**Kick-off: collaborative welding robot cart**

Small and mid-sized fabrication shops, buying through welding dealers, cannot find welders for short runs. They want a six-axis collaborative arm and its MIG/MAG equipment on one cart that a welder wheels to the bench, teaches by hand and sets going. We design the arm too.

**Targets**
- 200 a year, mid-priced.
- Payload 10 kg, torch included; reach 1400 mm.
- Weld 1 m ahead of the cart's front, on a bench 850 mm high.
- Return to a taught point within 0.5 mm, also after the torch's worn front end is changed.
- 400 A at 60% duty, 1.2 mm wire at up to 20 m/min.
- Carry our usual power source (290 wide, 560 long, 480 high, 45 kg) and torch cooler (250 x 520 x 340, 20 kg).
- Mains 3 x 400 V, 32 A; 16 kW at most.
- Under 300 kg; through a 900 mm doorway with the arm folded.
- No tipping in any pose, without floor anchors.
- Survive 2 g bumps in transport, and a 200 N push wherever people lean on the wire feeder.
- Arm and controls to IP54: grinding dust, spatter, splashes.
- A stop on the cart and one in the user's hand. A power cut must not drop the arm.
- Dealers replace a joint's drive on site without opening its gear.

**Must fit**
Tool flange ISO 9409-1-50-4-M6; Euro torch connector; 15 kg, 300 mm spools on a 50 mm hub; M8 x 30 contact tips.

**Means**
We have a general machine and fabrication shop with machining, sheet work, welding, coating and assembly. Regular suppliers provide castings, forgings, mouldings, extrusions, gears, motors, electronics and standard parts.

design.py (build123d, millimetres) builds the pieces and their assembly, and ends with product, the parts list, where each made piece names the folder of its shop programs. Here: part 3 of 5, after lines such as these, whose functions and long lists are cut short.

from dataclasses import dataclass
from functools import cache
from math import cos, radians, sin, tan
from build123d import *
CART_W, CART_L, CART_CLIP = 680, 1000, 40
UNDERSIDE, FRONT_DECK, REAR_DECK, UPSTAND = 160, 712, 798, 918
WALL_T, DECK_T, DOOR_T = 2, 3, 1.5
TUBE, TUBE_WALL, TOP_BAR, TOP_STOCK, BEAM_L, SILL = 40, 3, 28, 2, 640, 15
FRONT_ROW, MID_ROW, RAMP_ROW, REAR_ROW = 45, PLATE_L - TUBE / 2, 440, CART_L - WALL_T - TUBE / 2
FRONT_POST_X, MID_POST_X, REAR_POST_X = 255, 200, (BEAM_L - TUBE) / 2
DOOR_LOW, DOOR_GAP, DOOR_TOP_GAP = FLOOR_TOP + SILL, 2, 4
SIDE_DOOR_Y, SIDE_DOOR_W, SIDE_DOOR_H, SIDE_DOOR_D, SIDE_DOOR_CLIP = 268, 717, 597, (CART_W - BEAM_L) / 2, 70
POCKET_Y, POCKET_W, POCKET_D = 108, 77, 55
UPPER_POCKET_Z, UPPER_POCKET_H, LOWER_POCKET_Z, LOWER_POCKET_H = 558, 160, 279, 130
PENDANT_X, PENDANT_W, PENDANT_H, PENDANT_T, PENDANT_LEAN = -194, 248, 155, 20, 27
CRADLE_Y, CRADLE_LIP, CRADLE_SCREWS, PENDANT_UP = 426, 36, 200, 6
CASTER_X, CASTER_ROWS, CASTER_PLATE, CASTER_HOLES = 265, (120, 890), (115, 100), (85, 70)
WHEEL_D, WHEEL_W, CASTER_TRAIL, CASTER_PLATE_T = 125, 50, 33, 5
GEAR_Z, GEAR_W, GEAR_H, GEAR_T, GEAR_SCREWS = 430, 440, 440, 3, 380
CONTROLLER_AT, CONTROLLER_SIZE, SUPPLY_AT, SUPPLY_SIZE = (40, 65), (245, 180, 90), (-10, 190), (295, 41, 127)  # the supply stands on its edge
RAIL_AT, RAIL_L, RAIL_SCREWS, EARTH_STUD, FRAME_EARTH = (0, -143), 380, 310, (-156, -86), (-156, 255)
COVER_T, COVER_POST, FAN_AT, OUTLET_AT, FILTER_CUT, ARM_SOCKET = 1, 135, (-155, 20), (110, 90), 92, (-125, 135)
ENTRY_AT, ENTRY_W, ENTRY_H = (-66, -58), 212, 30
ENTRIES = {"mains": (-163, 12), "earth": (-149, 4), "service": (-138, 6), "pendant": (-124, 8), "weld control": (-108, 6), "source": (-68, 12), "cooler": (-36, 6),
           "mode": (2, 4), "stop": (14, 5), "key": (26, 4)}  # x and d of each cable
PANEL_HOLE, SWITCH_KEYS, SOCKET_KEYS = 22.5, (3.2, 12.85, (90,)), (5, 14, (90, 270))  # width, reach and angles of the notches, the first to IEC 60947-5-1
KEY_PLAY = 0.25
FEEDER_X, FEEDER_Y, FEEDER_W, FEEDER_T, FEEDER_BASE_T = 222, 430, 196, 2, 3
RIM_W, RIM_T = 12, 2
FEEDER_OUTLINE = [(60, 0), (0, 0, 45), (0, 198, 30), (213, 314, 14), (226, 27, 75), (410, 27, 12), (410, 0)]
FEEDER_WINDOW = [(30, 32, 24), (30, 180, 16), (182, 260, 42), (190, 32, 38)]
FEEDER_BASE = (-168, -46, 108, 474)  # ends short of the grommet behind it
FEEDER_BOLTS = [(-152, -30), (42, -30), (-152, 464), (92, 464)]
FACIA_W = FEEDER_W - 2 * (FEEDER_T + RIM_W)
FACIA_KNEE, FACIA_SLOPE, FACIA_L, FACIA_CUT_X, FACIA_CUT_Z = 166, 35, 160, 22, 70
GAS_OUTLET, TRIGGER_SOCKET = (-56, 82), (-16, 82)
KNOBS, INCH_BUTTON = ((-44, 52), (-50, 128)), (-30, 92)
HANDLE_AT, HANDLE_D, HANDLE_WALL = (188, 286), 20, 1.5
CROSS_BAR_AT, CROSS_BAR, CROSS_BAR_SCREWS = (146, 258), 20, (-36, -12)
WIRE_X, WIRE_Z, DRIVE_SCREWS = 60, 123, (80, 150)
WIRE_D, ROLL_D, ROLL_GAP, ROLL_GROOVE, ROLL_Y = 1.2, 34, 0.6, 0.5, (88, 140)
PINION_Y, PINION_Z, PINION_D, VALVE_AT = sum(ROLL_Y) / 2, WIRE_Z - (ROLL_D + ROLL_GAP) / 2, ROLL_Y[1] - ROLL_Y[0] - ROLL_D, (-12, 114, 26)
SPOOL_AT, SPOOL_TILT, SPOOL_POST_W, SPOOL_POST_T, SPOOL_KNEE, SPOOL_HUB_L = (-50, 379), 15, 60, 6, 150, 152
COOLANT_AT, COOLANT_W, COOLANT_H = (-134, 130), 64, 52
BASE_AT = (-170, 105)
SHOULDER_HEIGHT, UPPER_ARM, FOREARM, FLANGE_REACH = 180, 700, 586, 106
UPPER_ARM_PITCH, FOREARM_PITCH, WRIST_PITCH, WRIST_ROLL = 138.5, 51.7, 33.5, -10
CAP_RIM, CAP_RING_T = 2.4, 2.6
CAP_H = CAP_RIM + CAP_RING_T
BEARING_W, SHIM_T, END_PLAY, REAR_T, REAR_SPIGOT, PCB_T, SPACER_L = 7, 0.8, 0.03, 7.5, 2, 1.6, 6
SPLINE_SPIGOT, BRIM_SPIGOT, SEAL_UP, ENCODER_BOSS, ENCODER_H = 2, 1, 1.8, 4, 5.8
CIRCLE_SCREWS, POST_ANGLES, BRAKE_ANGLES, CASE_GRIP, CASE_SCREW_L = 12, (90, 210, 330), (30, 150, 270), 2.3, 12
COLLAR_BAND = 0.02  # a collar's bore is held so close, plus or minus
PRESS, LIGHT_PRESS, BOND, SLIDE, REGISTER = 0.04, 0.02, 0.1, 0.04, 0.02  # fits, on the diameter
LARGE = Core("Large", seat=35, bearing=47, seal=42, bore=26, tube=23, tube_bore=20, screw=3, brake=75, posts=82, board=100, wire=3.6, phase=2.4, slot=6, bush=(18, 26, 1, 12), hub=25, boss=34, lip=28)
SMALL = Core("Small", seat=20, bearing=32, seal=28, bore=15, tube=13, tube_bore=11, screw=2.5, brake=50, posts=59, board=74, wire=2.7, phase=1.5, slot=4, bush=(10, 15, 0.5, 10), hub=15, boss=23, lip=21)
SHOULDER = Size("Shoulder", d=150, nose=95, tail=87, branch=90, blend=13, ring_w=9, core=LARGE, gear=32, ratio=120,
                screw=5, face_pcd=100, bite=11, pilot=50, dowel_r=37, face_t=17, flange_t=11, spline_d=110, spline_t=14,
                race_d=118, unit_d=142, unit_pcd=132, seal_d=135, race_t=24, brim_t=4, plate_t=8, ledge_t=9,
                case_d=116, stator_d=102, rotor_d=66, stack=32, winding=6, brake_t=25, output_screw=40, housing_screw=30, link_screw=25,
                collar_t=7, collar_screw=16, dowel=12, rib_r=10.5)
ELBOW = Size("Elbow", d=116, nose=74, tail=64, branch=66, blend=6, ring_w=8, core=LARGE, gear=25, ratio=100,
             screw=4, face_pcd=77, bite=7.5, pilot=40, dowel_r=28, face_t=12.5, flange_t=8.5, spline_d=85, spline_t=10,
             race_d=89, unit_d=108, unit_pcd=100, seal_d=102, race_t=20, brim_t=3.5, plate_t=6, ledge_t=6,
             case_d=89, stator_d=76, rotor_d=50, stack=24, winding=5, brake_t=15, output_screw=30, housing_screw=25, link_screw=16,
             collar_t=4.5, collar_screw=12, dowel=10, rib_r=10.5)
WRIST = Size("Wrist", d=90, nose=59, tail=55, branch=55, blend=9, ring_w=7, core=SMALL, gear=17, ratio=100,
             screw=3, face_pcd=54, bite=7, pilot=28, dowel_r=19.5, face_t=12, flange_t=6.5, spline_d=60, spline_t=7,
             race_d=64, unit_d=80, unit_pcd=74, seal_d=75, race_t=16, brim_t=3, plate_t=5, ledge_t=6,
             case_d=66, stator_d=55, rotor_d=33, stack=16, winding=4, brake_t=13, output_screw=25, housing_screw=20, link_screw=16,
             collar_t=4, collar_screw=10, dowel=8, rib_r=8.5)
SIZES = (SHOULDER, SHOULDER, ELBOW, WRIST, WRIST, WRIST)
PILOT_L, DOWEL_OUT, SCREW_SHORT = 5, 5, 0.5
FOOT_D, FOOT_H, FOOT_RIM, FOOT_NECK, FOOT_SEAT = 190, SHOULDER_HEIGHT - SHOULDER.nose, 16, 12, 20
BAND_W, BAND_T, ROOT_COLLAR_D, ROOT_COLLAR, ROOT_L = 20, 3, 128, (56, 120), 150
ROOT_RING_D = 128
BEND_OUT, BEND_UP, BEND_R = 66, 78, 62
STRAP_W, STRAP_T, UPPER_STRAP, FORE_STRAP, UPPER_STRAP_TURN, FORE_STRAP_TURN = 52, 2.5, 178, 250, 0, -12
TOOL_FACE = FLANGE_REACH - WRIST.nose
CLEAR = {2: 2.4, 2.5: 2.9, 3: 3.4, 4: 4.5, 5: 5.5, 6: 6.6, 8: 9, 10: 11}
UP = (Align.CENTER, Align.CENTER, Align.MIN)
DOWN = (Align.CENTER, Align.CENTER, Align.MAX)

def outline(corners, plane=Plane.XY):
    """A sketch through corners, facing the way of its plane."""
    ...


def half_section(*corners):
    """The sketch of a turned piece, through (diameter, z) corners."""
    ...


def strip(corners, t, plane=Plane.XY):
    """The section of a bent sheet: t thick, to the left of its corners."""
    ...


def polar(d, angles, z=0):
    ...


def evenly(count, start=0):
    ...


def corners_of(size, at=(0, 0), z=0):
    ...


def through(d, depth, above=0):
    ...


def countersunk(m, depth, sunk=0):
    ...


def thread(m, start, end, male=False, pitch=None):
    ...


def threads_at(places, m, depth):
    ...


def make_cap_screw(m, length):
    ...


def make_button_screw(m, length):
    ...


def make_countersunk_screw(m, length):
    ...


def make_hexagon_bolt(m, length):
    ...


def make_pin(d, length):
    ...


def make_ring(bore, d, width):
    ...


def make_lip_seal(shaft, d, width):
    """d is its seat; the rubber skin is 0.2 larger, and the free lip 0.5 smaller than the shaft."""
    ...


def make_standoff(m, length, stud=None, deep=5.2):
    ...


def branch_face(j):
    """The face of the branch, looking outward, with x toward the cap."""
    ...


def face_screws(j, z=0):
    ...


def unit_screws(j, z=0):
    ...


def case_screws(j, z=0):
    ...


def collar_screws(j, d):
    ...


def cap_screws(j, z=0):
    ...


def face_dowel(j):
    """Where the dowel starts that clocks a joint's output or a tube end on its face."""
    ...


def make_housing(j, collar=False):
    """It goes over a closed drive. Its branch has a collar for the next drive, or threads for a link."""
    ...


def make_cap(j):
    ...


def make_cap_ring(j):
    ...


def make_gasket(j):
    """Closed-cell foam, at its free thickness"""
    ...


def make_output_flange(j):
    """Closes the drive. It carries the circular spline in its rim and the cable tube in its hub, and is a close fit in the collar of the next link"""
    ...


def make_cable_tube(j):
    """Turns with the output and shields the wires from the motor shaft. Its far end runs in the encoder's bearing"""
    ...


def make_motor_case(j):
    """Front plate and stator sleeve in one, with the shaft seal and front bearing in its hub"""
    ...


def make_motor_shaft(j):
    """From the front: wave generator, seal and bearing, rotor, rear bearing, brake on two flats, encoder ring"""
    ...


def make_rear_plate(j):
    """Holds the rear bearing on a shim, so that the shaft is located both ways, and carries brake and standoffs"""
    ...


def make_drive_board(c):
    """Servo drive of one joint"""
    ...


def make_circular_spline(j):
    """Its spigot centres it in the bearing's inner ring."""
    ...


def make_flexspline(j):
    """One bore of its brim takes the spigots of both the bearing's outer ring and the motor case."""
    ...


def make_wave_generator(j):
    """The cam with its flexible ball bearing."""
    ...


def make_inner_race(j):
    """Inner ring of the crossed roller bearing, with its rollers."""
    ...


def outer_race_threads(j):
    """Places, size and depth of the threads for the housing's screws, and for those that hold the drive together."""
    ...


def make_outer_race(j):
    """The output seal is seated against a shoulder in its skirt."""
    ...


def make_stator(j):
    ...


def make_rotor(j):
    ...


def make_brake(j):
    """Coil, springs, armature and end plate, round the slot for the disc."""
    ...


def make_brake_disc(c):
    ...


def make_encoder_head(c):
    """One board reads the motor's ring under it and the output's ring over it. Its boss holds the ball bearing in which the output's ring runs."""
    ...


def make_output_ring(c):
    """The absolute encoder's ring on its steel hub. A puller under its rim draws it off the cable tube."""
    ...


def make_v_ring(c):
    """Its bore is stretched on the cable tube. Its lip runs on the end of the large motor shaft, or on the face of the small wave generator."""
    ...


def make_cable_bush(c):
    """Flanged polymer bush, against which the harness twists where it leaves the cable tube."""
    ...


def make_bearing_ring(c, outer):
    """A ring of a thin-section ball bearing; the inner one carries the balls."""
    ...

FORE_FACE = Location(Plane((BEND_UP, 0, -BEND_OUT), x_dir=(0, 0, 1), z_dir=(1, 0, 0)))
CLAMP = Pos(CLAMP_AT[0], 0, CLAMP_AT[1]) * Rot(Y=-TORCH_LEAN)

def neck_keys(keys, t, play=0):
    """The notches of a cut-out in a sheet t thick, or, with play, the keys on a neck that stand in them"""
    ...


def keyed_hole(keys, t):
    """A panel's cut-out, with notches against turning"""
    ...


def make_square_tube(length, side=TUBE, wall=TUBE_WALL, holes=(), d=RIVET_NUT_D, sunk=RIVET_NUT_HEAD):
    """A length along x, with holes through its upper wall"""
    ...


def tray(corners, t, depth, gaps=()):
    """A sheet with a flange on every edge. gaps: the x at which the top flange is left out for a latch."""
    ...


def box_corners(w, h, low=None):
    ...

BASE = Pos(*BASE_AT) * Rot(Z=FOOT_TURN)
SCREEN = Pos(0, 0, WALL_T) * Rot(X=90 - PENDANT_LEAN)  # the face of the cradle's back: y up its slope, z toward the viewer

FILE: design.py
def gear_screws(z=0):
    return corners_of((2 * MID_POST_X, GEAR_SCREWS), z=z)


def make_gear_plate():
    """Carries the controls behind the front door, toward +z"""
    with BuildPart() as plate:
        extrude(outline([(x, y, 5) for x, y in box_corners(GEAR_W, GEAR_H)]), GEAR_T)
        with Locations(*gear_screws(GEAR_T)):
            through(CLEAR[6] + 0.9, GEAR_T)
        with Locations(*unit_feet(CONTROLLER_SIZE, CONTROLLER_AT, GEAR_T), *unit_feet(SUPPLY_SIZE, SUPPLY_AT, GEAR_T)):
            through(CLEAR[4] + 0.3, GEAR_T)
        with Locations(*((x, RAIL_AT[1], GEAR_T) for x in (-RAIL_SCREWS / 2, RAIL_SCREWS / 2)), (*EARTH_STUD, GEAR_T)):
            through(CLEAR[5], GEAR_T)
        with Locations((*ARM_SOCKET, GEAR_T)):
            add(keyed_hole(SWITCH_KEYS, GEAR_T), mode=Mode.SUBTRACT)
        with BuildSketch(), Locations(ENTRY_AT):
            RectangleRounded(ENTRY_W, ENTRY_H, 4)
        extrude(amount=GEAR_T, mode=Mode.SUBTRACT)
    return plate.part


def on_cover(spot, z=0):
    """A place of the gear plate, on the cover that faces it."""
    return Pos(-spot[0], spot[1], z)


def make_gear_cover():
    """Laps over the gear plate's edges and shuts the controls in. Its corner seams are sealed after bending, simplified"""
    t = COVER_T
    with BuildPart() as cover:
        add(tray(box_corners(GEAR_W + 2 + 2 * t, GEAR_H + 2 + 2 * t), t, t + COVER_POST + GEAR_T - 0.5))
        with Locations(*gear_screws(t)):
            through(CLEAR[6] + 0.9, t)
        with Locations(on_cover(FAN_AT), on_cover(OUTLET_AT)):
            Box(FILTER_CUT, FILTER_CUT, t, align=UP, mode=Mode.SUBTRACT)
    return cover.part


def make_filter(depth):
    """The filter fan or the outlet filter: a louvred frame that snaps into its cut-out. The mat and the blades are left off, simplified"""
    w = FILTER_CUT - 0.4
    with BuildPart() as unit:
        with BuildSketch():
            RectangleRounded(FILTER_CUT + 18, FILTER_CUT + 18, 4)
        extrude(amount=-8)
        Box(w, w, depth, align=UP)
        extrude(outline([(-w / 2 - 0.7, COVER_T), (w / 2 + 0.7, COVER_T), (w / 2, 7), (-w / 2, 7)], Plane.XZ), 8, both=True)
        with Locations((0, 0, -5)):
            Box(w - 4, w - 4, depth + 5, align=UP, mode=Mode.SUBTRACT)
        with BuildSketch(), GridLocations(1, 10, 1, 8):
            Rectangle(w - 8, 5)
        extrude(amount=-8, mode=Mode.SUBTRACT)
    return unit.part


def make_cable_entry():
    """Snaps into the gear plate, and grips each cable in a membrane"""
    with BuildPart() as entry:
        with BuildSketch():
            RectangleRounded(ENTRY_W + 8, ENTRY_H + 8, 6)
        extrude(amount=2)
        with BuildSketch():
            RectangleRounded(ENTRY_W, ENTRY_H, 4)
        extrude(amount=-GEAR_T)
        with BuildSketch(Plane.XY.offset(-GEAR_T)):
            RectangleRounded(ENTRY_W + 1.6, ENTRY_H + 1.6, 4.8)
        extrude(amount=-3, taper=30)
        for x, d in ENTRIES.values():
            with Locations((x - ENTRY_AT[0], 0, 2)):
                through(d + 0.6, GEAR_T + 5)
    return entry.part


def make_arm_socket():
    """M23 x 1, with a key in its well"""
    with BuildPart() as socket:
        revolve(half_section((0, -13), (22, -13, -0.8), (22, 0), (32, 0), (32, 3), (23, 3), (23, 16, -0.5), (18, 16), (18, 6), (0, 6)), Axis.Z)
        with Locations((9, 0, 6)):
            Box(3, 2, 10, align=UP)
        add(neck_keys(SWITCH_KEYS, GEAR_T, KEY_PLAY))
    return socket.part


def make_arm_plug():
    """Ends the arm's harness, and passes through the hole under the foot"""
    with BuildPart() as plug:
        revolve(half_section((0, 6.2), (17.9, 6.2, -0.5), (17.9, 16), (23, 16), (23, 7), (28, 7), (28, 24), (24, 26), (24, 52), (18, 62), (0, 62)), Axis.Z)
        with Locations((9, 0, 6)):
            Box(3.4, 2.2, 10, align=UP, mode=Mode.SUBTRACT)
    return plug.part


def unit_feet(size, at=(0, 0), z=0):
    return corners_of((size[0] - 40, max(size[1] - 40, 20)), at, z)


def make_control_unit(size):
    """The robot controller or the 48 V supply: a vented case on four M4"""
    with BuildPart() as unit:
        with BuildSketch():
            RectangleRounded(size[0], size[1], 4)
        extrude(amount=size[2])
        with BuildSketch(Plane.XY.offset(size[2])), GridLocations(9, 1, int(size[0] / 12), 1):
            SlotOverall(0.6 * size[1], 4, rotation=90)
        extrude(amount=-1.5, mode=Mode.SUBTRACT)
        with Locations(*(p * Rot(X=180) for p in unit_feet(size))):
            through(4, 8)
    return unit.part


def make_floor_unit(size, feet):
    """The welding source or the cooler: a case with a sloping panel in front, louvres, a fan behind and four M8 feet"""
    w, l, h = size
    with BuildPart() as unit:
        extrude(outline([(-l / 2, 10), (l / 2, 10), (l / 2, h, 12), (30 - l / 2, h, 12), (-l / 2, h - 120)], Plane.YZ), w / 2, both=True)
        with Locations(*corners_of(feet)):
            Cylinder(18, 10, align=UP)
        with Locations(*((0, -l / 2, z) for z in range(50, h - 140, 24))):
            Box(w - 60, 8, 10, mode=Mode.SUBTRACT)
        with Locations(Pos(0, l / 2, 130) * Rot(X=-90)):
            through(170, 4)
        with Locations(*(Pos(x, l / 2, h - 70) * Rot(X=-90) for x in (-90, -30, 30, 90))):
            Cylinder(15, 16, align=UP)
        with Locations(*(p * Rot(X=180) for p in corners_of(feet))):
            through(8, 20)
    return unit.part


def make_din_rail():
    """35 x 7.5 top-hat rail to EN 60715"""
    with BuildPart() as rail:
        extrude(strip([(-17.5, 6.5), (-13.5, 6.5), (-13.5, 0), (13.5, 0), (13.5, 6.5), (17.5, 6.5)], 1, Plane.YZ), RAIL_L / 2, both=True)
        with Locations((-RAIL_SCREWS / 2, 0, 1), (RAIL_SCREWS / 2, 0, 1)):
            through(CLEAR[5], 1)
    return rail.part


def make_din_module(width):
    """Breaker, contactor or relay, hooked over the rail"""
    half = [(17, 3), (42, 3), (42, 48), (23, 48), (23, 72)]
    hook = [(17.55, 7.5), (17.55, 6.5), (17, 6.5)]
    with BuildPart() as module:
        extrude(outline([*hook, *half, *((-y, z) for y, z in (hook + half)[::-1])], Plane.YZ), width / 2, both=True)
        with Locations((0, 0, 72)):
            Box(width - 6, 10, 7, align=UP)
    return module.part


def make_panel_front(head, proud, behind, neck=22, hollow=0, deep=0, keys=None):
    """A socket, switch or gland: a head on a threaded neck, with keys if it is worked by twisting. The sheet's outer face is z = 0."""
    with BuildPart() as part:
        revolve(half_section((0, -behind), (neck, -behind, -0.8), (neck, 0), (head, 0), (head, 4, -1), (0.7 * head, 4), (0.7 * head, proud, -1), (0, proud)), Axis.Z)
        if keys:
            add(neck_keys(keys, DOOR_T, KEY_PLAY))
        if hollow:
            with Locations((0, 0, proud)):
                through(hollow, deep or proud + behind)
    return part.part


def make_stop_button():
    with BuildPart() as button:
        revolve(half_section((0, -40), (22, -40, -0.8), (22, 0), (30, 0), (30, 12), (18, 14), (18, 22), (40, 22), (40, 34, 8), (0, 36)), Axis.Z)
        add(neck_keys(SWITCH_KEYS, WALL_T, KEY_PLAY))
    return button.part


@cache
def make_panel_nut(m):
    with BuildPart() as nut:
        with BuildSketch():
            RegularPolygon(m / 2 + 2.5, 6, major_radius=False)
        extrude(amount=4)
        Hole(m / 2)
    return nut.part


def make_grommet(d, t):
    with BuildPart() as grommet:
        revolve(half_section((d - 6, 3, 1), (d + 8, 3, 1), (d + 8, 0), (d, 0), (d, -t), (d + 1.6, -t), (d - 2, -t - 3), (d - 6, -t - 3)), Axis.Z)
    return grommet.part


def make_caster_plate():
    with BuildPart() as plate:
        with BuildSketch():
            RectangleRounded(*CASTER_PLATE, 10)
            with Locations(*corners_of(CASTER_HOLES)):
                Circle(CLEAR[8] / 2, mode=Mode.SUBTRACT)
        extrude(amount=-CASTER_PLATE_T)
        revolve(half_section((0, -CASTER_PLATE_T), (80, -CASTER_PLATE_T), (80, -14, -3), (20, -14), (20, -19.1), (28, -19.1), (28, -22), (0, -22)), Axis.Z)
    return plate.part


def make_caster_fork():
    """Swivel fork with its axle and total-lock pedal; the wheel trails toward +x."""
    axle, inside = WHEEL_D / 2 - UNDERSIDE, WHEEL_W / 2 + 4
    leg = [(-36, -23), (-20, -15), (20, -15), (38, -23), (CASTER_TRAIL + 22, axle - 19, 17), (CASTER_TRAIL - 12, axle - 19, 14), (-30, -45, 30)]
    pedal = [(30, -20.5), (86, -21, 8), (103, -62, 8), (120, -72)]
    with BuildPart() as fork:
        revolve(half_section((20.1, -14.1), (78, -14.1), (78, -24, 3), (66, -24), (64, -19), (20.1, -19)), Axis.Z)
        for y in (inside + 4, -inside):
            extrude(outline(leg, Plane.XZ.offset(-y)), 4)
        extrude(strip(pedal, -3, Plane.XZ), inside + 2, both=True)
        for y in (inside + 2.5, -inside):
            extrude(outline([(36, -22), (84, -23), (100, -64), (88, -66), (70, -44), (40, -40)], Plane.XZ.offset(-y)), 2.5)
        with Locations((112, -3, -62)):
            Box(22, 3, 26, mode=Mode.SUBTRACT)
        with Locations(Pos(91, 0, -32) * Rot(X=90)):
            Cylinder(2.5, 36)
        with Locations(Pos(CASTER_TRAIL, 0, axle) * Rot(X=90)):
            Cylinder(6, 2 * inside + 34)
        with BuildSketch(Plane.XZ.offset(inside + 4), Plane.XZ.offset(-inside - 13)), Locations((CASTER_TRAIL, axle)):
            RegularPolygon(9.5, 6, major_radius=False)
        extrude(amount=9)
    return fork.part


def make_caster_wheel():
    w, d = WHEEL_W / 2, WHEEL_D
    side = [(12.1, w + 3.9), (34, w + 3.9), (36, w - 4), (62, w - 4), (64, w - 12), (78, w - 12), (80, w, 1), (d - 8, w, 9)]
    with BuildPart() as wheel:
        revolve(half_section(*side, (d, w - 17, 10), (d, 17 - w, 10), *((a, -z, *r) for a, z, *r in side[::-1])), Axis.Z)
    return wheel.part


# ================================================================ wire feeder: y from its front, z from the top of its base
def make_feeder_base():
    x0, y0, x1, y1 = FEEDER_BASE
    with BuildPart() as base:
        extrude(outline([(x0, y0, 10), (x1, y0, 10), (x1, y1, 10), (x0, y1, 10)]), -FEEDER_BASE_T)
        with Locations(*FEEDER_BOLTS):
            through(CLEAR[8] + 1, FEEDER_BASE_T)
        with Locations(*drive_screws(-FEEDER_BASE_T)):
            countersunk(4, FEEDER_BASE_T)
    return base.part


def make_feeder_side():
    with BuildPart() as side:
        extrude(outline(FEEDER_OUTLINE), FEEDER_T)
        extrude(outline(FEEDER_WINDOW), FEEDER_T, mode=Mode.SUBTRACT)
    return side.part


def rim_line():
    """The outer face of the strip that stiffens a side's edge."""
    return [(FEEDER_OUTLINE[-1][0], 1), *FEEDER_OUTLINE[-2:0:-1], FEEDER_OUTLINE[0]]


def window_rim_line():
    middle = (FEEDER_WINDOW[0][0] + FEEDER_WINDOW[-1][0]) / 2
    return [(middle - 0.5, FEEDER_WINDOW[0][1]), *FEEDER_WINDOW, (middle + 0.5, FEEDER_WINDOW[0][1])]


def make_feeder_rim():
    with BuildPart() as rim:
        extrude(strip(rim_line(), RIM_T), RIM_W)
    return rim.part


def make_window_rim():
    with BuildPart() as rim:
        extrude(strip(window_rim_line(), RIM_T), RIM_W)
    return rim.part


FACIA = Pos(0, 0, FACIA_KNEE) * Rot(X=FACIA_SLOPE)  # the sloping panel: y up it, z out of it

FACIA_FRONT = Rot(X=90)


def make_facia():
    """Wraps the feeder's front, and slopes back as its control panel."""
    t, top = FEEDER_T, (FACIA * Pos(0, FACIA_L)).position
    with BuildPart() as facia:
        extrude(strip([(top.Y, top.Z), (0, FACIA_KNEE, 3 * t), (0, 0, FEEDER_OUTLINE[1][2]), (FEEDER_OUTLINE[0][0], 0)], t, Plane.YZ), FACIA_W / 2, both=True)
        cut = [(FACIA_CUT_X, FACIA_CUT_Z, 14), (FACIA_W, FACIA_CUT_Z), (FACIA_W, 400), (FACIA_CUT_X, 400)]
        extrude(outline(cut, Plane.XZ.offset(1)), -200, mode=Mode.SUBTRACT)
        with Locations(FACIA_FRONT * Pos(*GAS_OUTLET), *(FACIA * Pos(*p) for p in (*KNOBS, INCH_BUTTON))):
            through(12.5, t)
        with Locations(FACIA_FRONT * Pos(*TRIGGER_SOCKET)):
            through(22.5, t)
        with Locations(FACIA_FRONT * Pos(18, 52)):
            through(5, t)
    return facia.part


def make_feeder_handle():
    with BuildPart() as handle:
        with BuildSketch(Plane.YZ):
            Circle(HANDLE_D / 2)
            Circle(HANDLE_D / 2 - HANDLE_WALL, mode=Mode.SUBTRACT)
        extrude(amount=FEEDER_W / 2 - FEEDER_T, both=True)
    return handle.part


def make_cross_bar():
    return make_square_tube(FEEDER_W - 2 * FEEDER_T, CROSS_BAR, FEEDER_T, CROSS_BAR_SCREWS, 4, 0)


def spool_face():
    return Pos(Z=SPOOL_KNEE) * Rot(Y=-SPOOL_TILT) * Pos(Z=50) * Rot(Y=90)


def coolant_sockets():
    return [Pos(x, COOLANT_H - 18, FEEDER_BASE_T) for x in (-COOLANT_W / 4, COOLANT_W / 4)]


def make_coolant_bracket():
    """Holds the cooler's two sockets within reach of the torch's hoses"""
    w = COOLANT_W / 2
    with BuildPart() as bracket:
        extrude(outline([(-w, 0), (w, 0), (w, COOLANT_H, 8), (-w, COOLANT_H, 8)]), FEEDER_BASE_T)
        with Locations(*coolant_sockets()):
            through(12.5, FEEDER_BASE_T)
    return bracket.part


def make_spool_post():
    top = (spool_face() * Pos(X=-35)).position
    with BuildPart() as post:
        extrude(strip([(0, 0), (0, SPOOL_KNEE, 2.5 * SPOOL_POST_T), (top.X, top.Z)], SPOOL_POST_T, Plane.XZ), SPOOL_POST_W / 2, both=True)
        with Locations(spool_face()):
            through(CLEAR[10], SPOOL_POST_T)
    return post.part


def make_spool_axle():
    """The standing part of the hub, with the brake's nut at its end."""
    end = SPOOL_HUB_L - 8
    with BuildPart() as axle:
        revolve(half_section((0, 0), (64, 0), (64, 24, -3), (24, 24), (24, end), (30, end), (30, SPOOL_HUB_L, -1), (0, SPOOL_HUB_L)), Axis.Z)
        with Locations(Rot(X=180)):
            through(10, 22)
    return axle.part


def make_spool_hub():
    """Braked 50 mm hub for a 300 mm spool to EN ISO 544, with its toggle."""
    end = SPOOL_HUB_L - 8
    with BuildPart() as hub:
        revolve(half_section((0, 24), (50, 24), (50, end - 22), (46, end - 22), (46, end - 19), (50, end - 19), (50, end, -3), (0, end)), Axis.Z)
        with BuildSketch(Plane.XY.offset(end - 10)):
            SlotOverall(84, 16)
            with Locations((-33, 0)):
                SlotOverall(12, 8, mode=Mode.SUBTRACT)
        extrude(amount=8)
        Hole(12.05)
    return hub.part


def drive_screws(z=0):
    return [Pos(WIRE_X - x, y, z) * Rot(X=180) for x in (30, 46) for y in DRIVE_SCREWS]


def roll_places():
    """The two driven rolls, then the two that press on them."""
    return [Pos(WIRE_X - 8, y, WIRE_Z + side * (ROLL_D + ROLL_GAP) / 2) * Rot(Y=90) for side in (-1, 1) for y in ROLL_Y]


KNOB = Pos(WIRE_X - 15, 92, 198) * Rot(X=83)
PINION = Pos(WIRE_X - 8, PINION_Y, PINION_Z) * Rot(Y=90) * Rot(Z=90)
VALVE_SEAT = Pos(WIRE_X - 54, *VALVE_AT[1:]) * Rot(Y=-90)


def make_drive_plate():
    """The cast plate of the four-roll wire drive, with its guides. The pressure arms stand shut on the wire, as the spring in the knob holds them"""
    x = WIRE_X - 8
    with BuildPart() as plate:
        extrude(outline([(50, 56, 10), (172, 56, 14), (176, 204, 14), (103, 204), (94, 184), (50, 166, 10)], Plane.YZ.offset(x)), -14)
        for y in ROLL_Y:
            arm = [(y - 13, WIRE_Z + 6, 10), (y + 13, WIRE_Z + 6, 10), (y + 26, 200, 8), (y + 6, 200, 8)]
            extrude(outline(arm, Plane.YZ.offset(x + 16)), 5)
            with Locations(Pos(x, y + 15, 190) * Rot(Y=90)):
                Cylinder(7, 24, align=UP)
        with Locations(*roll_places()):
            Cylinder(5, 21, align=UP)
        with Locations(*(p * Pos(Z=14) for p in roll_places())):
            Cylinder(9, 3, align=UP)
        with Locations(KNOB):
            Cylinder(9, 14, align=DOWN)
            through(10, 10)
        with Locations((x, 50, WIRE_Z)):
            Box(20, 14, 20, align=(Align.MIN, Align.MIN, Align.CENTER))
        with Locations(Pos(WIRE_X, 50, WIRE_Z) * Rot(X=90)):
            through(12, 10)
        with Locations(Pos(x, 125, 76) * Rot(Y=90)):
            Cylinder(13, 8, align=UP)
            Cylinder(5, 14, align=UP)
        with Locations((x, 168, WIRE_Z), (x, PINION_Y, WIRE_Z)):
            Box(18, 12, 14, align=(Align.MIN, Align.CENTER, Align.CENTER))
        with Locations(Pos(WIRE_X, 172, WIRE_Z) * Rot(X=-90)):
            Cone(7, 3, 26, align=UP)
        with Locations(Pos(WIRE_X, 200, WIRE_Z) * Rot(X=-90)):
            through(2, 160)
        with Locations(PINION):
            through(10.05, 14)
    return plate.part


def make_feed_roll():
    """The flanks of its 90 degree groove bite 0.04 into 1.2 mm wire. The teeth at its back are left off"""
    with BuildPart() as roll:
        revolve(half_section((10.05, 0.1), (ROLL_D, 0.1), (ROLL_D, 8 - ROLL_GROOVE), (ROLL_D - 2 * ROLL_GROOVE, 8), (ROLL_D, 8 + ROLL_GROOVE), (ROLL_D, 15.8, -0.8), (22, 15.8), (22, 13.9), (10.05, 13.9)), Axis.Z)
    return roll.part


def make_feed_pinion():
    """The gearmotor's output, between the two lower rolls. Its teeth are left off"""
    with BuildPart() as pinion:
        revolve(half_section((0, -18), (14, -18), (14, -14.1), (10, -14.1), (10, 0.1), (PINION_D - 0.7, 0.1), (PINION_D - 0.7, 8, -0.5), (0, 8)), Axis.Z)
    return pinion.part


def make_gas_valve():
    """The solenoid valve on the motor's foot, with a barb at each end"""
    with BuildPart() as valve:
        with Locations(VALVE_AT):
            Box(2 * (VALVE_SEAT.position.X - VALVE_AT[0]), 30, 20)
            Cylinder(3.5, 60, rotation=(90, 0, 0))
            Cylinder(12, 30, align=UP)
            Cylinder(2, 60, rotation=(90, 0, 0), mode=Mode.SUBTRACT)
        with Locations(VALVE_SEAT):
            Cylinder(3, 8, align=DOWN)
    return valve.part


def make_feed_motor():
    """24 V gearmotor on its insulating foot."""
    x = WIRE_X - 22
    with BuildPart() as motor:
        with Locations(Pos(x, PINION_Y, PINION_Z) * Rot(Y=-90)):
            Cylinder(48, 34, align=UP)
            Cylinder(32, 76, align=UP)
        extrude(outline([(DRIVE_SCREWS[0] - 14, 0), (DRIVE_SCREWS[1] + 14, 0), (DRIVE_SCREWS[1] + 14, 14), (140, 70), (88, 70), (DRIVE_SCREWS[0] - 14, 14)], Plane.YZ.offset(x)), -32)
        with Locations(*drive_screws()):
            through(4, 12)
        with Locations(PINION * Pos(Z=-14)):
            through(14.05, 4.1)
        with Locations(VALVE_SEAT):
            through(6, 10)
    return motor.part


def make_torch_socket():
    """Euro central connector, with the bar and bolt under it that bring it the current."""
    with BuildPart() as socket:
        with Locations((WIRE_X - 8, 37, WIRE_Z - 20)):
            Box(54, 22, 3, align=DOWN)
            Cylinder(4, 19, align=DOWN)
        with BuildSketch(Plane.XY.offset(WIRE_Z - 23)), Locations((WIRE_X - 8, 37)):
            RegularPolygon(6.5, 6, major_radius=False)
        extrude(amount=-8)
        with Locations((WIRE_X, 50, WIRE_Z)):
            Box(38, 26, 40, align=(Align.CENTER, Align.MAX, Align.CENTER))
        with Locations(Pos(WIRE_X, 24, WIRE_Z) * Rot(X=90)):
            Cylinder(15, 26, align=UP)
        with Locations(Pos(WIRE_X, 60, WIRE_Z) * Rot(X=-90)):
            Cylinder(6, 10, align=DOWN)
            through(5, 62)
    return socket.part


def make_torch_plug():
    """The torch cable's Euro plug, along +z from the socket, with the boss where its hoses leave."""
    with BuildPart() as plug:
        revolve(half_section((30, 0), (40, 0), (44, 18), (44, 150), (47, 152), (47, 170), (42, 172), (42, 196), (37, 212), (30.5, 212), (30.5, 150), (5, 150), (5, 14), (30, 14)), Axis.Z)
        extrude(outline([(18, 78), (34, 92), (34, 142), (18, 146)], Plane.YZ), 11, both=True)
    return plug.part


def make_pressure_knob():
    with BuildPart() as knob:
        revolve(half_section((0, -10), (10, -10), (10, 16), (27, 16), (30, 58), (36, 62), (36, 96, -2), (20, 96), (20, 93), (9, 93), (9, 98), (0, 98)), Axis.Z)
        with Locations(*polar(37, evenly(16), 63)):
            Cylinder(2, 33, align=UP, mode=Mode.SUBTRACT)
    return knob.part


def make_dial(d, high):
    """A potentiometer with its knob, or a button, on a 12 mm bush."""
    with BuildPart() as dial:
        revolve(half_section((0, -14), (12, -14, -0.6), (12, 0), (d, 0), (d, 3), (0.72 * d, 5), (0.64 * d, high, -1.5), (0, high)), Axis.Z)
    return dial.part


def make_gas_outlet():
    """A bulkhead with its hexagon, and the union nut of the torch's gas hose."""
    with BuildPart() as outlet:
        revolve(half_section((0, -14), (12, -14, -0.8), (12, 26, -1), (0, 26)), Axis.Z)
        for z, flats, length in ((0, 19, 6), (13, 15, 9)):
            with BuildSketch(Plane.XY.offset(z)):
                RegularPolygon(flats / 2, 6, major_radius=False)
            extrude(amount=length)
        Hole(2.5)
    return outlet.part


def make_trigger_socket():
    """Two pins in a well, and the heads of the three screws that close its flange."""
    with BuildPart() as socket:
        add(make_panel_front(44, 8, 14, 22, 18, 7))
        with Locations(*polar(11, (0, 180), 1)):
            Cylinder(1.2, 6, align=UP)
        with Locations(*polar(36.6, (30, 150, 270), 4)):
            Cylinder(2.4, 1.6, align=UP)
            with Locations((0, 0, 0.8)):
                Box(5, 0.8, 0.8, align=UP, mode=Mode.SUBTRACT)
    return socket.part


def make_water_coupling():
    """Quick coupling of a torch hose, along -z from the hose, with its cap on a strap."""
    with BuildPart() as coupling:
        revolve(half_section((7, 0), (12, 0), (12, -6), (19, -8), (19, -28), (13, -30), (13, -42), (5, -42), (5, -14), (7, -14)), Axis.Z)
        extrude(strip([(-4.5, -3), (-32, -6, 30), (-58, -22)], 2, Plane.XZ), 4, both=True)
        with Locations(Pos(-56, 0, -21) * Rot(Y=-120)):
            Cylinder(7.5, 14, align=UP)
    return coupling.part


# ================================================================ where everything stands
def frame(origin, x, z):
    return Location(Plane(origin, x_dir=x, z_dir=z))


def ahead(pitch):
    return Vector(0, -cos(radians(pitch)), sin(radians(pitch)))


def z_of(place):
    return Plane(place).z_dir


EX, EY, EZ = Vector(1, 0, 0), Vector(0, 1, 0), Vector(0, 0, 1)
SIDEWAYS, ALONG_UPPER, ALONG_FORE, ALONG_J5 = -EX, ahead(UPPER_ARM_PITCH), ahead(FOREARM_PITCH), ahead(WRIST_PITCH)
ALONG_J6 = ahead(WRIST_PITCH - 90) * cos(radians(WRIST_ROLL)) + EX * sin(radians(WRIST_ROLL))

# Each joint has two frames at its seam: HOUSING turns with the housing, OUTPUT with the link across the seam.
H1 = frame((*BASE_AT, FRONT_DECK + FOOT_H), SIDEWAYS, EZ)
H2 = frame((H1 * branch_face(SHOULDER)).position, ALONG_UPPER, SIDEWAYS)
ROOT = H2 * branch_face(SHOULDER)
H3 = frame(ROOT.position + ALONG_UPPER * (UPPER_ARM - SHOULDER.branch) - SIDEWAYS * ELBOW.nose, -ALONG_UPPER, SIDEWAYS)
O3 = frame(H3.position, ALONG_FORE, SIDEWAYS)
FORE = O3 * FORE_FACE
H4 = frame(FORE.position + ALONG_FORE * (FOREARM - BEND_UP) + SIDEWAYS * WRIST.nose, -ALONG_FORE, -SIDEWAYS)
H5 = frame(H4.position + SIDEWAYS * WRIST.branch + ALONG_J5 * WRIST.nose, -SIDEWAYS, -ALONG_J5)
H6 = frame(H5.position + ALONG_J5 * WRIST.branch + ALONG_J6 * WRIST.nose, -ALONG_J5, -ALONG_J6)
O6 = frame(H6.position, ALONG_J5, -ALONG_J6)
HOUSING = (H1, H2, H3, H4, H5, H6)
OUTPUT = (Pos(Z=FRONT_DECK + FOOT_H) * BASE, H1 * branch_face(SHOULDER), O3, H5 * branch_face(WRIST), H6 * branch_face(WRIST), O6)
FLANGE = O6 * Pos(Z=-TOOL_FACE) * Rot(X=180)
IO = O6 * Pos(Z=-WRIST.face_t - SPACER_L) * Rot(X=180)
TORCH = FLANGE * CLAMP
HOUSING_BODY = ("shoulder", "upper arm", "upper arm", "forearm", "wrist 1", "wrist 2")
OUTPUT_BODY = ("cart", "shoulder", "forearm", "wrist 1", "wrist 2", "tool")
UPPER_STRAP_AT = ROOT * Pos(Z=UPPER_STRAP - SHOULDER.branch) * Rot(Z=-90 + UPPER_STRAP_TURN)
FORE_STRAP_AT = FORE * Pos(Z=FORE_STRAP - BEND_UP) * Rot(Z=-90 + FORE_STRAP_TURN)

FRONT = frame((0, 0, 0), -EX, EY)  # sheets of the cart: z looks inward, but outward at the back
LEFT, RIGHT = frame((-CART_W / 2, 0, 0), EY, EX), frame((CART_W / 2, 0, 0), -EY, -EX)
BACK = frame((0, CART_L - WALL_T, UNDERSIDE), -EX, EY)
DOORS = {"Front": FRONT * Pos(0, DOOR_LOW), "Left": LEFT * Pos(SIDE_DOOR_Y, DOOR_LOW), "Right": RIGHT * Pos(-SIDE_DOOR_Y, DOOR_LOW)}
UPPER_POCKET, LOWER_POCKET = (frame((CART_W / 2 - WALL_T - POCKET_D, POCKET_Y, z), EY, EX) for z in (UPPER_POCKET_Z, LOWER_POCKET_Z))
GEAR = frame((0, MID_ROW - TUBE / 2, GEAR_Z), EX, -EY)
COVER = GEAR * Pos(Z=GEAR_T + COVER_POST + COVER_T) * Rot(Y=180)
ARM_PORT = GEAR * Pos(*ARM_SOCKET) * Rot(Y=180)
CRADLE = Pos(PENDANT_X, CRADLE_Y, REAR_DECK)
PENDANT = CRADLE * SCREEN
FEEDER = Pos(FEEDER_X, FEEDER_Y, REAR_DECK + FEEDER_BASE_T)
SPOOL = FEEDER * Pos(*SPOOL_AT) * spool_face()
COOLANT = FEEDER * Pos(*COOLANT_AT) * Rot(X=90)
PLUG = FEEDER * Pos(WIRE_X, 12, WIRE_Z) * Rot(X=90)
COUPLINGS = (Pos(208, 274, 769) * Rot(-35, -22, 20), Pos(287, 268, 764) * Rot(-35, -12, 20))
SWITCHGEAR = (("Terminal block", 40, "mains terminal block 400 V 32 A, DIN rail, clip-on", 120), ("Main breaker", 54, "3-pole circuit breaker C32, DIN rail, clip-on", 350),
              ("Source contactor", 45, "3-pole contactor 400 V 32 A with mirror contact, coil 24 V, DIN rail, clip-on", 530), ("Control breaker", 36, "2-pole circuit breaker C16, DIN rail, clip-on", 230),
              ("Safety relay", 45, "configurable two-channel safety relay 24 V with mode, enabling and reset inputs and two pairs of safe contacts, DIN rail, clip-on", 300), ("Brake chopper", 30, "brake chopper 52 V with resistor, DIN rail, clip-on", 260),
              *[("Contactor", 45, "DC contactor 48 V 63 A, coil 24 V, DIN rail, clip-on", 420)] * 2,
              ("Arm breaker", 18, "electronic DC circuit breaker 48 V 20 A, off in 3 s at 40 A and at once on a short, DIN rail, clip-on", 120))
SWITCH_X = [3 - RAIL_L / 2 + sum(width + 1 for _, width, *_ in SWITCHGEAR[:k]) + s[1] / 2 for k, s in enumerate(SWITCHGEAR)]

WHITE, GREY, RED, ORANGE, BLACK = "#e6e3de paint", "#626b75 paint", "#dc3a14 paint", "#e8560f paint", "#1c1c20 plastic"
ALU, CAST, STEEL, SHEET = "aluminium 6061-T6", "aluminium A356", "mild steel S235", "steel DC01"
SHAPES, PLACES, PIECES, BODIES, JOINS = {}, {}, {}, {"cart": []}, []


def enter(name, shape, body, places, entry):
    """Enters copies of a piece in the parts list, and gives their names."""
    SHAPES.setdefault(name, shape), PIECES.setdefault(name, entry)
    before = len(PLACES.setdefault(name, []))
    PLACES[name] += places if isinstance(places, list) else [places]
    names = [f"{name}-{k + 1}" for k in range(before, len(PLACES[name]))]
    BODIES.setdefault(body, []).extend(names)
    return names


def made(name, shape, body, places, material, finish, **more):
    return enter(name, shape, body, places, {"folder": name.lower().replace(" ", "_"), "material": material, "finish": finish, **more})


def bought(name, shape, body, places, what, finish=None, grams=None, **more):
    return enter(name, shape, body, places, {"bought": what, **({"finish": finish, "grams": grams} if finish else {}), **more})


def screws(name, kind, m, length, body, places):
    maker = {"ISO4762": make_cap_screw, "ISO7380": make_button_screw, "ISO10642": make_countersunk_screw, "ISO4017": make_hexagon_bolt}[kind]
    return bought(name, maker(m, length), body, places, f"{kind} M{m:g}x{length}")


def dowels(name, d, length, body, places):
    return bought(name, make_pin(d, length), body, places, f"ISO2338 {d:g}x{length:g}")


def join(how, copies, *others):
    JOINS.extend([a, b, how] for a in copies for other in others for b in other)


def copies(name):
    return [place * SHAPES[name] for place in PLACES[name]]


def put(names, way=None, travel=None, **more):
    return {"put": names, **({"from": list(way), "travel": travel} if way is not None else {}), **more}


def each(names, travel, sign=1):
    """A step for each copy, along its own z."""
    return [put([n], z_of(PLACES[n.rpartition("-")[0]][int(n.rpartition("-")[2]) - 1]) * sign, travel) for n in names]


def group(name, steps, way, travel):
    return [{"group": name, "steps": steps}, put(["@" + name], way, travel)]


@cache
def once(maker, *sizes):
    return maker(*sizes)


# rated is the highest mean torque that the reducer bears, and peak its torque for starting and stopping.
RATINGS = {SHOULDER: dict(rated=280, peak=459, speed=120, motor="3.9 N m 850 W", brake=4, gear_grams=(330, 210, 420), race_grams=(790, 1060), motor_grams=(1250, 520), brake_grams=620),
           ELBOW: dict(rated=140, peak=204, speed=180, motor="2.0 N m 550 W", brake=2, gear_grams=(170, 100, 170), race_grams=(355, 470), motor_grams=(520, 150), brake_grams=380),
           WRIST: dict(rated=39, peak=70, speed=180, motor="0.6 N m 180 W", brake=0.5, gear_grams=(65, 45, 60), race_grams=(160, 230), motor_grams=(190, 55), brake_grams=140)}
COLLARED = {0: "Base housing", 4: "Outer wrist housing", 5: "Outer wrist housing"}  # the joints whose branch carries a drive


def build_joint(k):
    """Enters the pieces of joint k. Gives the steps that build its drive on the bench, screw it into the link across the seam and put the housing over it, and the copies that the drive is known by."""
    j, H, O, case, out, rotor = SIZES[k], HOUSING[k], OUTPUT[k], HOUSING_BODY[k], OUTPUT_BODY[k], f"J{k + 1} rotor"
    c, n, r, up, far = j.core, j.name, RATINGS[j], z_of(H), j.mouth + 15
    at = lambda z: H * Pos(Z=z)
    gear = f"strain wave reducer size {j.gear} ratio {j.ratio}, hat type"
    race = f"crossed roller bearing {j.flex_d + 2.4:.0f} x {j.unit_d} x {j.race_t}"
    motor = f"frameless servo motor {j.stator_d} x {j.stack} 48 V {r['motor']}"
    brake = f"spring-applied brake 24 V {r['brake']} N m"
    encoder = f"hollow-shaft dual encoder {c.posts + 6} mm with its own ball bearing, absolute 19 bit, 3.3 V, SPI and ABZ"
    ball = "BEARING 6804" if c is SMALL else "ball bearing 6807-2RS 35 x 47 x 7"
    seats = [at(j.plate_top - BEARING_W), at(j.case_top - REAR_SPIGOT)]
    rings = [dict(), dict()] if c is SMALL else [dict(finish="steel", grams=11), dict(finish="steel", grams=17)]
    post = lambda length: dict(threads=[thread(c.screw, (0, 0, 0), (0, 0, -2 * c.screw), True), thread(c.screw, (0, 0, length), (0, 0, length - 5.2))])

    dowel = dowels(f"{n} dowel", j.screw, j.dowel, out, O * face_dowel(j))
    disc = made(f"{n} output flange", once(make_output_flange, j), out, O, ALU, "aluminium")
    tube = made(f"{n} cable tube", once(make_cable_tube, j), out, O, "stainless steel 304", "stainless steel")
    bushes = bought(f"{c.name} cable bush", once(make_cable_bush, c), out, [O * Pos(Z=-PILOT_L), O * Pos(Z=j.head_low + ENCODER_H) * Rot(X=180)],
                    f"flanged polymer bush {c.bush[0]} x {c.tube_bore} x {c.bush[3]}", BLACK, 1, material="PA6")
    v_ring = bought(f"{c.name} V-ring", once(make_v_ring, c), out, O * Pos(Z=j.flange_t - 2.5), f"V-ring seal {c.tube} x {c.lip} NBR", "black rubber", 1, material="rubber NBR")
    spline = bought(f"{n} circular spline", once(make_circular_spline, j), out, O, gear, "steel", r["gear_grams"][0])
    seal = bought(f"{n} output seal", once(make_lip_seal, j.spline_d, j.seal_d, j.seal_w), case, at(j.flange_t + SEAL_UP), f"shaft seal {j.spline_d} x {j.seal_d} NBR, sold with the reducer", "black rubber", j.gear, material="rubber NBR")
    inner = bought(f"{n} output bearing inner ring", once(make_inner_race, j), out, O, race, "steel", r["race_grams"][0])
    outer = bought(f"{n} output bearing outer ring", once(make_outer_race, j), case, H, race, "steel", r["race_grams"][1], threads=[t for holes in outer_race_threads(j) for t in threads_at(*holes)])
    output_screws = screws(f"{n} output screw, thread lock", "ISO4762", j.screw, j.output_screw, out, [O * p for p in face_screws(j, j.output_screw + SCREW_SHORT)])
    flex = bought(f"{n} flexspline", once(make_flexspline, j), case, H, gear, "steel", r["gear_grams"][1])
    cam = bought(f"{n} wave generator", once(make_wave_generator, j), rotor, H, gear, "steel", r["gear_grams"][2])
    sleeve = made(f"{n} motor case", once(make_motor_case, j), case, H, ALU, "aluminium")
    lip = bought(f"{c.name} shaft seal", once(make_lip_seal, c.seat, c.seal, 4), case, at(j.plate_top - BEARING_W - 0.5) * Rot(X=180), f"shaft seal {c.seat} x {c.seal} x 4 NBR", "black rubber", 3, material="rubber NBR")
    inners = bought(f"{c.name} motor bearing inner ring", once(make_bearing_ring, c, False), rotor, seats, ball, **rings[0])
    outers = bought(f"{c.name} motor bearing outer ring", once(make_bearing_ring, c, True), case, seats, ball, **rings[1])
    shim = bought(f"{c.name} bearing shim", make_ring(c.bearing - 5, c.bearing - 0.3, SHIM_T), case, seats[1] * Pos(Z=BEARING_W),
                  f"shim ring for a {c.bearing} mm bearing, picked from 0.5 to 1.1 for {END_PLAY} of end play", "steel", 2 if c is LARGE else 1.3)
    stator = bought(f"{n} stator", once(make_stator, j), case, H, motor, "copper", r["motor_grams"][0])
    magnets = bought(f"{n} rotor", once(make_rotor, j), rotor, H, motor, "blackened steel", r["motor_grams"][1])
    shaft = made(f"{n} motor shaft", once(make_motor_shaft, j), rotor, H, "alloy steel 42CrMo4", "steel")
    plate = made(f"{n} rear plate", once(make_rear_plate, j), case, at(j.case_top), ALU, "aluminium")
    plate_screws = screws(f"{c.name} rear plate screw, thread lock", "ISO4762", c.screw, 12, case, [H * p for p in polar(j.case_pcd, evenly(4, 45), j.rear_top)])
    coil = bought(f"{n} brake", once(make_brake, j), case, at(j.rear_top), brake, "blackened steel", r["brake_grams"])
    lining = bought(f"{n} brake disc", once(make_brake_disc, c), rotor, at(j.rear_top), brake, "#8a6b45 plastic", 35 if c is LARGE else 14)
    brake_screws = screws(f"{n} brake screw, thread lock", "ISO4762", c.screw, 30 if j is SHOULDER else 20, case, [H * p for p in polar(c.brake - 7, BRAKE_ANGLES, j.brake_top)])
    closing = screws(f"{c.name} case screw, thread lock", "ISO4762", c.screw, CASE_SCREW_L, case, [H * p for p in case_screws(j, j.brim_top + CASE_GRIP)])
    fixing = screws(f"{n} collar screw, thread lock", "ISO4762", j.screw, j.collar_screw, out, [O * p for p in collar_screws(j, j.collar_d)])
    housing = made(COLLARED.get(k, f"{n} housing"), once(make_housing, j, k in COLLARED), case, H, CAST, WHITE)
    housing_screws = screws(f"{n} housing screw, thread lock", "ISO4762", j.screw, j.housing_screw, case, [H * p for p in unit_screws(j, j.ledge_top)])
    posts = bought(f"{n} standoff", make_standoff(c.screw, j.brake_t + 5), case, [H * p for p in polar(c.posts, POST_ANGLES, j.rear_top)], f"hexagon standoff M{c.screw:g} x {j.brake_t + 5}, male-female", "brass", 3, **post(j.brake_t + 5))
    motor_ring = bought(f"{c.name} motor encoder ring", make_ring(c.seat - 3 - LIGHT_PRESS, c.seat + 12, 3), rotor, at(j.brake_top + 1), f"incremental magnetic encoder ring {c.seat + 12} mm on a steel hub", "blackened steel", 12)
    head = bought(f"{c.name} encoder head", once(make_encoder_head, c), case, at(j.head_low), encoder, "#1d5c34 plastic", 24 if c is LARGE else 14)
    spacers = bought(f"{c.name} spacer", make_standoff(c.screw, SPACER_L), case, [H * p for p in polar(c.posts, POST_ANGLES, j.head_low + PCB_T)], f"hexagon standoff M{c.screw:g} x {SPACER_L}, male-female", "brass", 1, **post(SPACER_L))
    output_ring = bought(f"{c.name} output encoder ring", once(make_output_ring, c), out, O * Pos(Z=j.head_low), encoder, "blackened steel", 22 if c is LARGE else 14)
    board = made(f"{c.name} drive board", once(make_drive_board, c), case, at(j.board_low), "FR4", "#1d5c34 plastic")
    board_screws = screws(f"{c.name} board screw, thread lock", "ISO4762", c.screw, 6, case, [H * p for p in polar(c.posts, POST_ANGLES, j.board_low + PCB_T)])
    gasket = made(f"{n} cap gasket", once(make_gasket, j), case, at(j.mouth), "foam", "black rubber")
    cap = made(f"{n} cap", once(make_cap, j), case, at(j.mouth), ALU, WHITE)
    ring = made(f"{n} cap ring", once(make_cap_ring, j), case, at(j.mouth + CAP_RIM), ALU, "#c8281e paint")
    ring_screws = screws("Cap screw, thread lock", "ISO4762", 2, 8, case, [H * p for p in cap_screws(j, j.mouth + CAP_H - 1.6)])

    join("press", disc, dowel), join("press", tube, v_ring, bushes, output_ring), join("press", seal, outer), join("press", lip, sleeve), join("press", shaft, cam, inners, motor_ring)
    join("glue", stator, sleeve), join("glue", shaft, magnets), join("glue", tube, disc)
    # Both bearings are pressed on the bare shaft, and slide into case and rear plate with it. Wave generator and encoder ring are pressed on while the shaft's other end is free
    # to stand on the anvil, so no press force passes through a bearing.
    rotor_steps = [put(shaft), put(magnets, up, far), put([inners[0], outers[0]], -up, 50), put([inners[1], outers[1]], up, 50)]
    motor_steps = [put(sleeve), put(lip, up, far), put(stator, up, far), *group(f"J{k + 1} shaft", rotor_steps, up, far), put(cam, -up, 30),
                   *(put(p, up, 50) for p in (shim, plate, plate_screws, coil + lining, brake_screws, motor_ring))]
    drive = [put(disc), put(dowel, -up, 20), put(tube, up, 20), put(bushes[:1], -up, 20), put(v_ring, up, far), put(spline, up, far),
             *group(f"J{k + 1} bearing", [put(inner + outer), put(seal, -up, 20)], up, far), put(output_screws, up, far), put(flex, up, far), *group(f"J{k + 1} motor", motor_steps, up, far), put(closing, up, far),
             *(put(p, up, far - j.ledge_top) for p in (posts, head + output_ring, bushes[1:], spacers))]
    steps = [*group(f"J{k + 1} drive", drive, up, 30), *each(fixing, 20), put(housing, up, far), put(housing_screws, up, far),
             *(put(p, up, far - j.ledge_top) for p in (board, board_screws)), *(put(p, up, 20) for p in (gasket, cap, ring, ring_screws))]
    return steps, dict(motor=stator + magnets, gear=cam + (flex if j is SHOULDER else spline), housing=housing)


def shaft_seats(j):
    """The fits that centre the shaft, and with it the wave generator, in the gear. Each is cut in one chucking with its datum."""
    c, skin = j.core, lambda d, z: polar(d, [22.5], z)[0].position
    spigot, register = skin(j.brim_register - REGISTER, j.brim_top - BRIM_SPIGOT / 3), skin(j.stator_d - REGISTER, -REAR_SPIGOT / 3)
    seat = lambda d, z, size: {"at": skin(d, z), "size": size, "position": 0.02, "ra": 0.8}
    return {f"{j.name} motor case": {"general": "ISO 2768-mK", "datums": [skin(j.unit_d - 3, j.brim_top), spigot],
                                     "features": [{"at": spigot, "size": "h6"}, seat(c.bearing, j.plate_top - BEARING_W / 2, "H7"), seat(j.stator_d, j.case_top - REAR_SPIGOT, "H6"),
                                                  {"at": skin(c.seal, j.plate_top - BEARING_W - 2.5), "size": "H8"}]},
            f"{j.name} rear plate": {"general": "ISO 2768-mK", "datums": [skin(j.case_pcd, 0), register], "features": [{"at": register, "size": "h6"}, seat(c.bearing, BEARING_W / 2 - REAR_SPIGOT, "H7")]}}


def clamped_seats():
    """The seats that radial screws draw shut. They carry the arm by friction, and grip only where the play is small."""
    seat = lambda d, z, size, face=Location(): {"features": [{"at": (face * polar(d, [180 / CIRCLE_SCREWS], z)[0]).position, "size": size}]}
    collars = (("Foot", SHOULDER, Location()), ("Base housing", SHOULDER, branch_face(SHOULDER)), ("Elbow bend", ELBOW, Location()),
               ("Outer wrist housing", WRIST, branch_face(WRIST)), ("Tool body", WRIST, Location()))
    return {**{name: seat(j.flange_d, j.collar_h / 2, [-COLLAR_BAND, COLLAR_BAND], face) for name, j, face in collars},
            **{f"{j.name} output flange": seat(j.flange_d - REGISTER, j.collar_h / 2, "h6") for j in (SHOULDER, ELBOW, WRIST)},
            "Root cone": seat(ROOT_RING_D, BAND_W / 2, "H7"), "Root ring": seat(ROOT_RING_D - SLIDE, BAND_W / 2, "h6")}


def build_link_end(j, H, body, shape):
    """The tube end on a housing's branch. Gives it, its dowel and its screws."""
    face = H * branch_face(j)
    end = made(f"{j.name} tube end", shape, body, face, ALU, "aluminium")
    dowel = dowels(f"{j.name} dowel", j.screw, j.dowel, body, face * face_dowel(j))
    join("press", end, dowel)
    return end, dowel, screws(f"{j.name} link screw, thread lock", "ISO4762", j.screw, j.link_screw, body, [face * p for p in face_screws(j, j.link_screw - j.bite)])
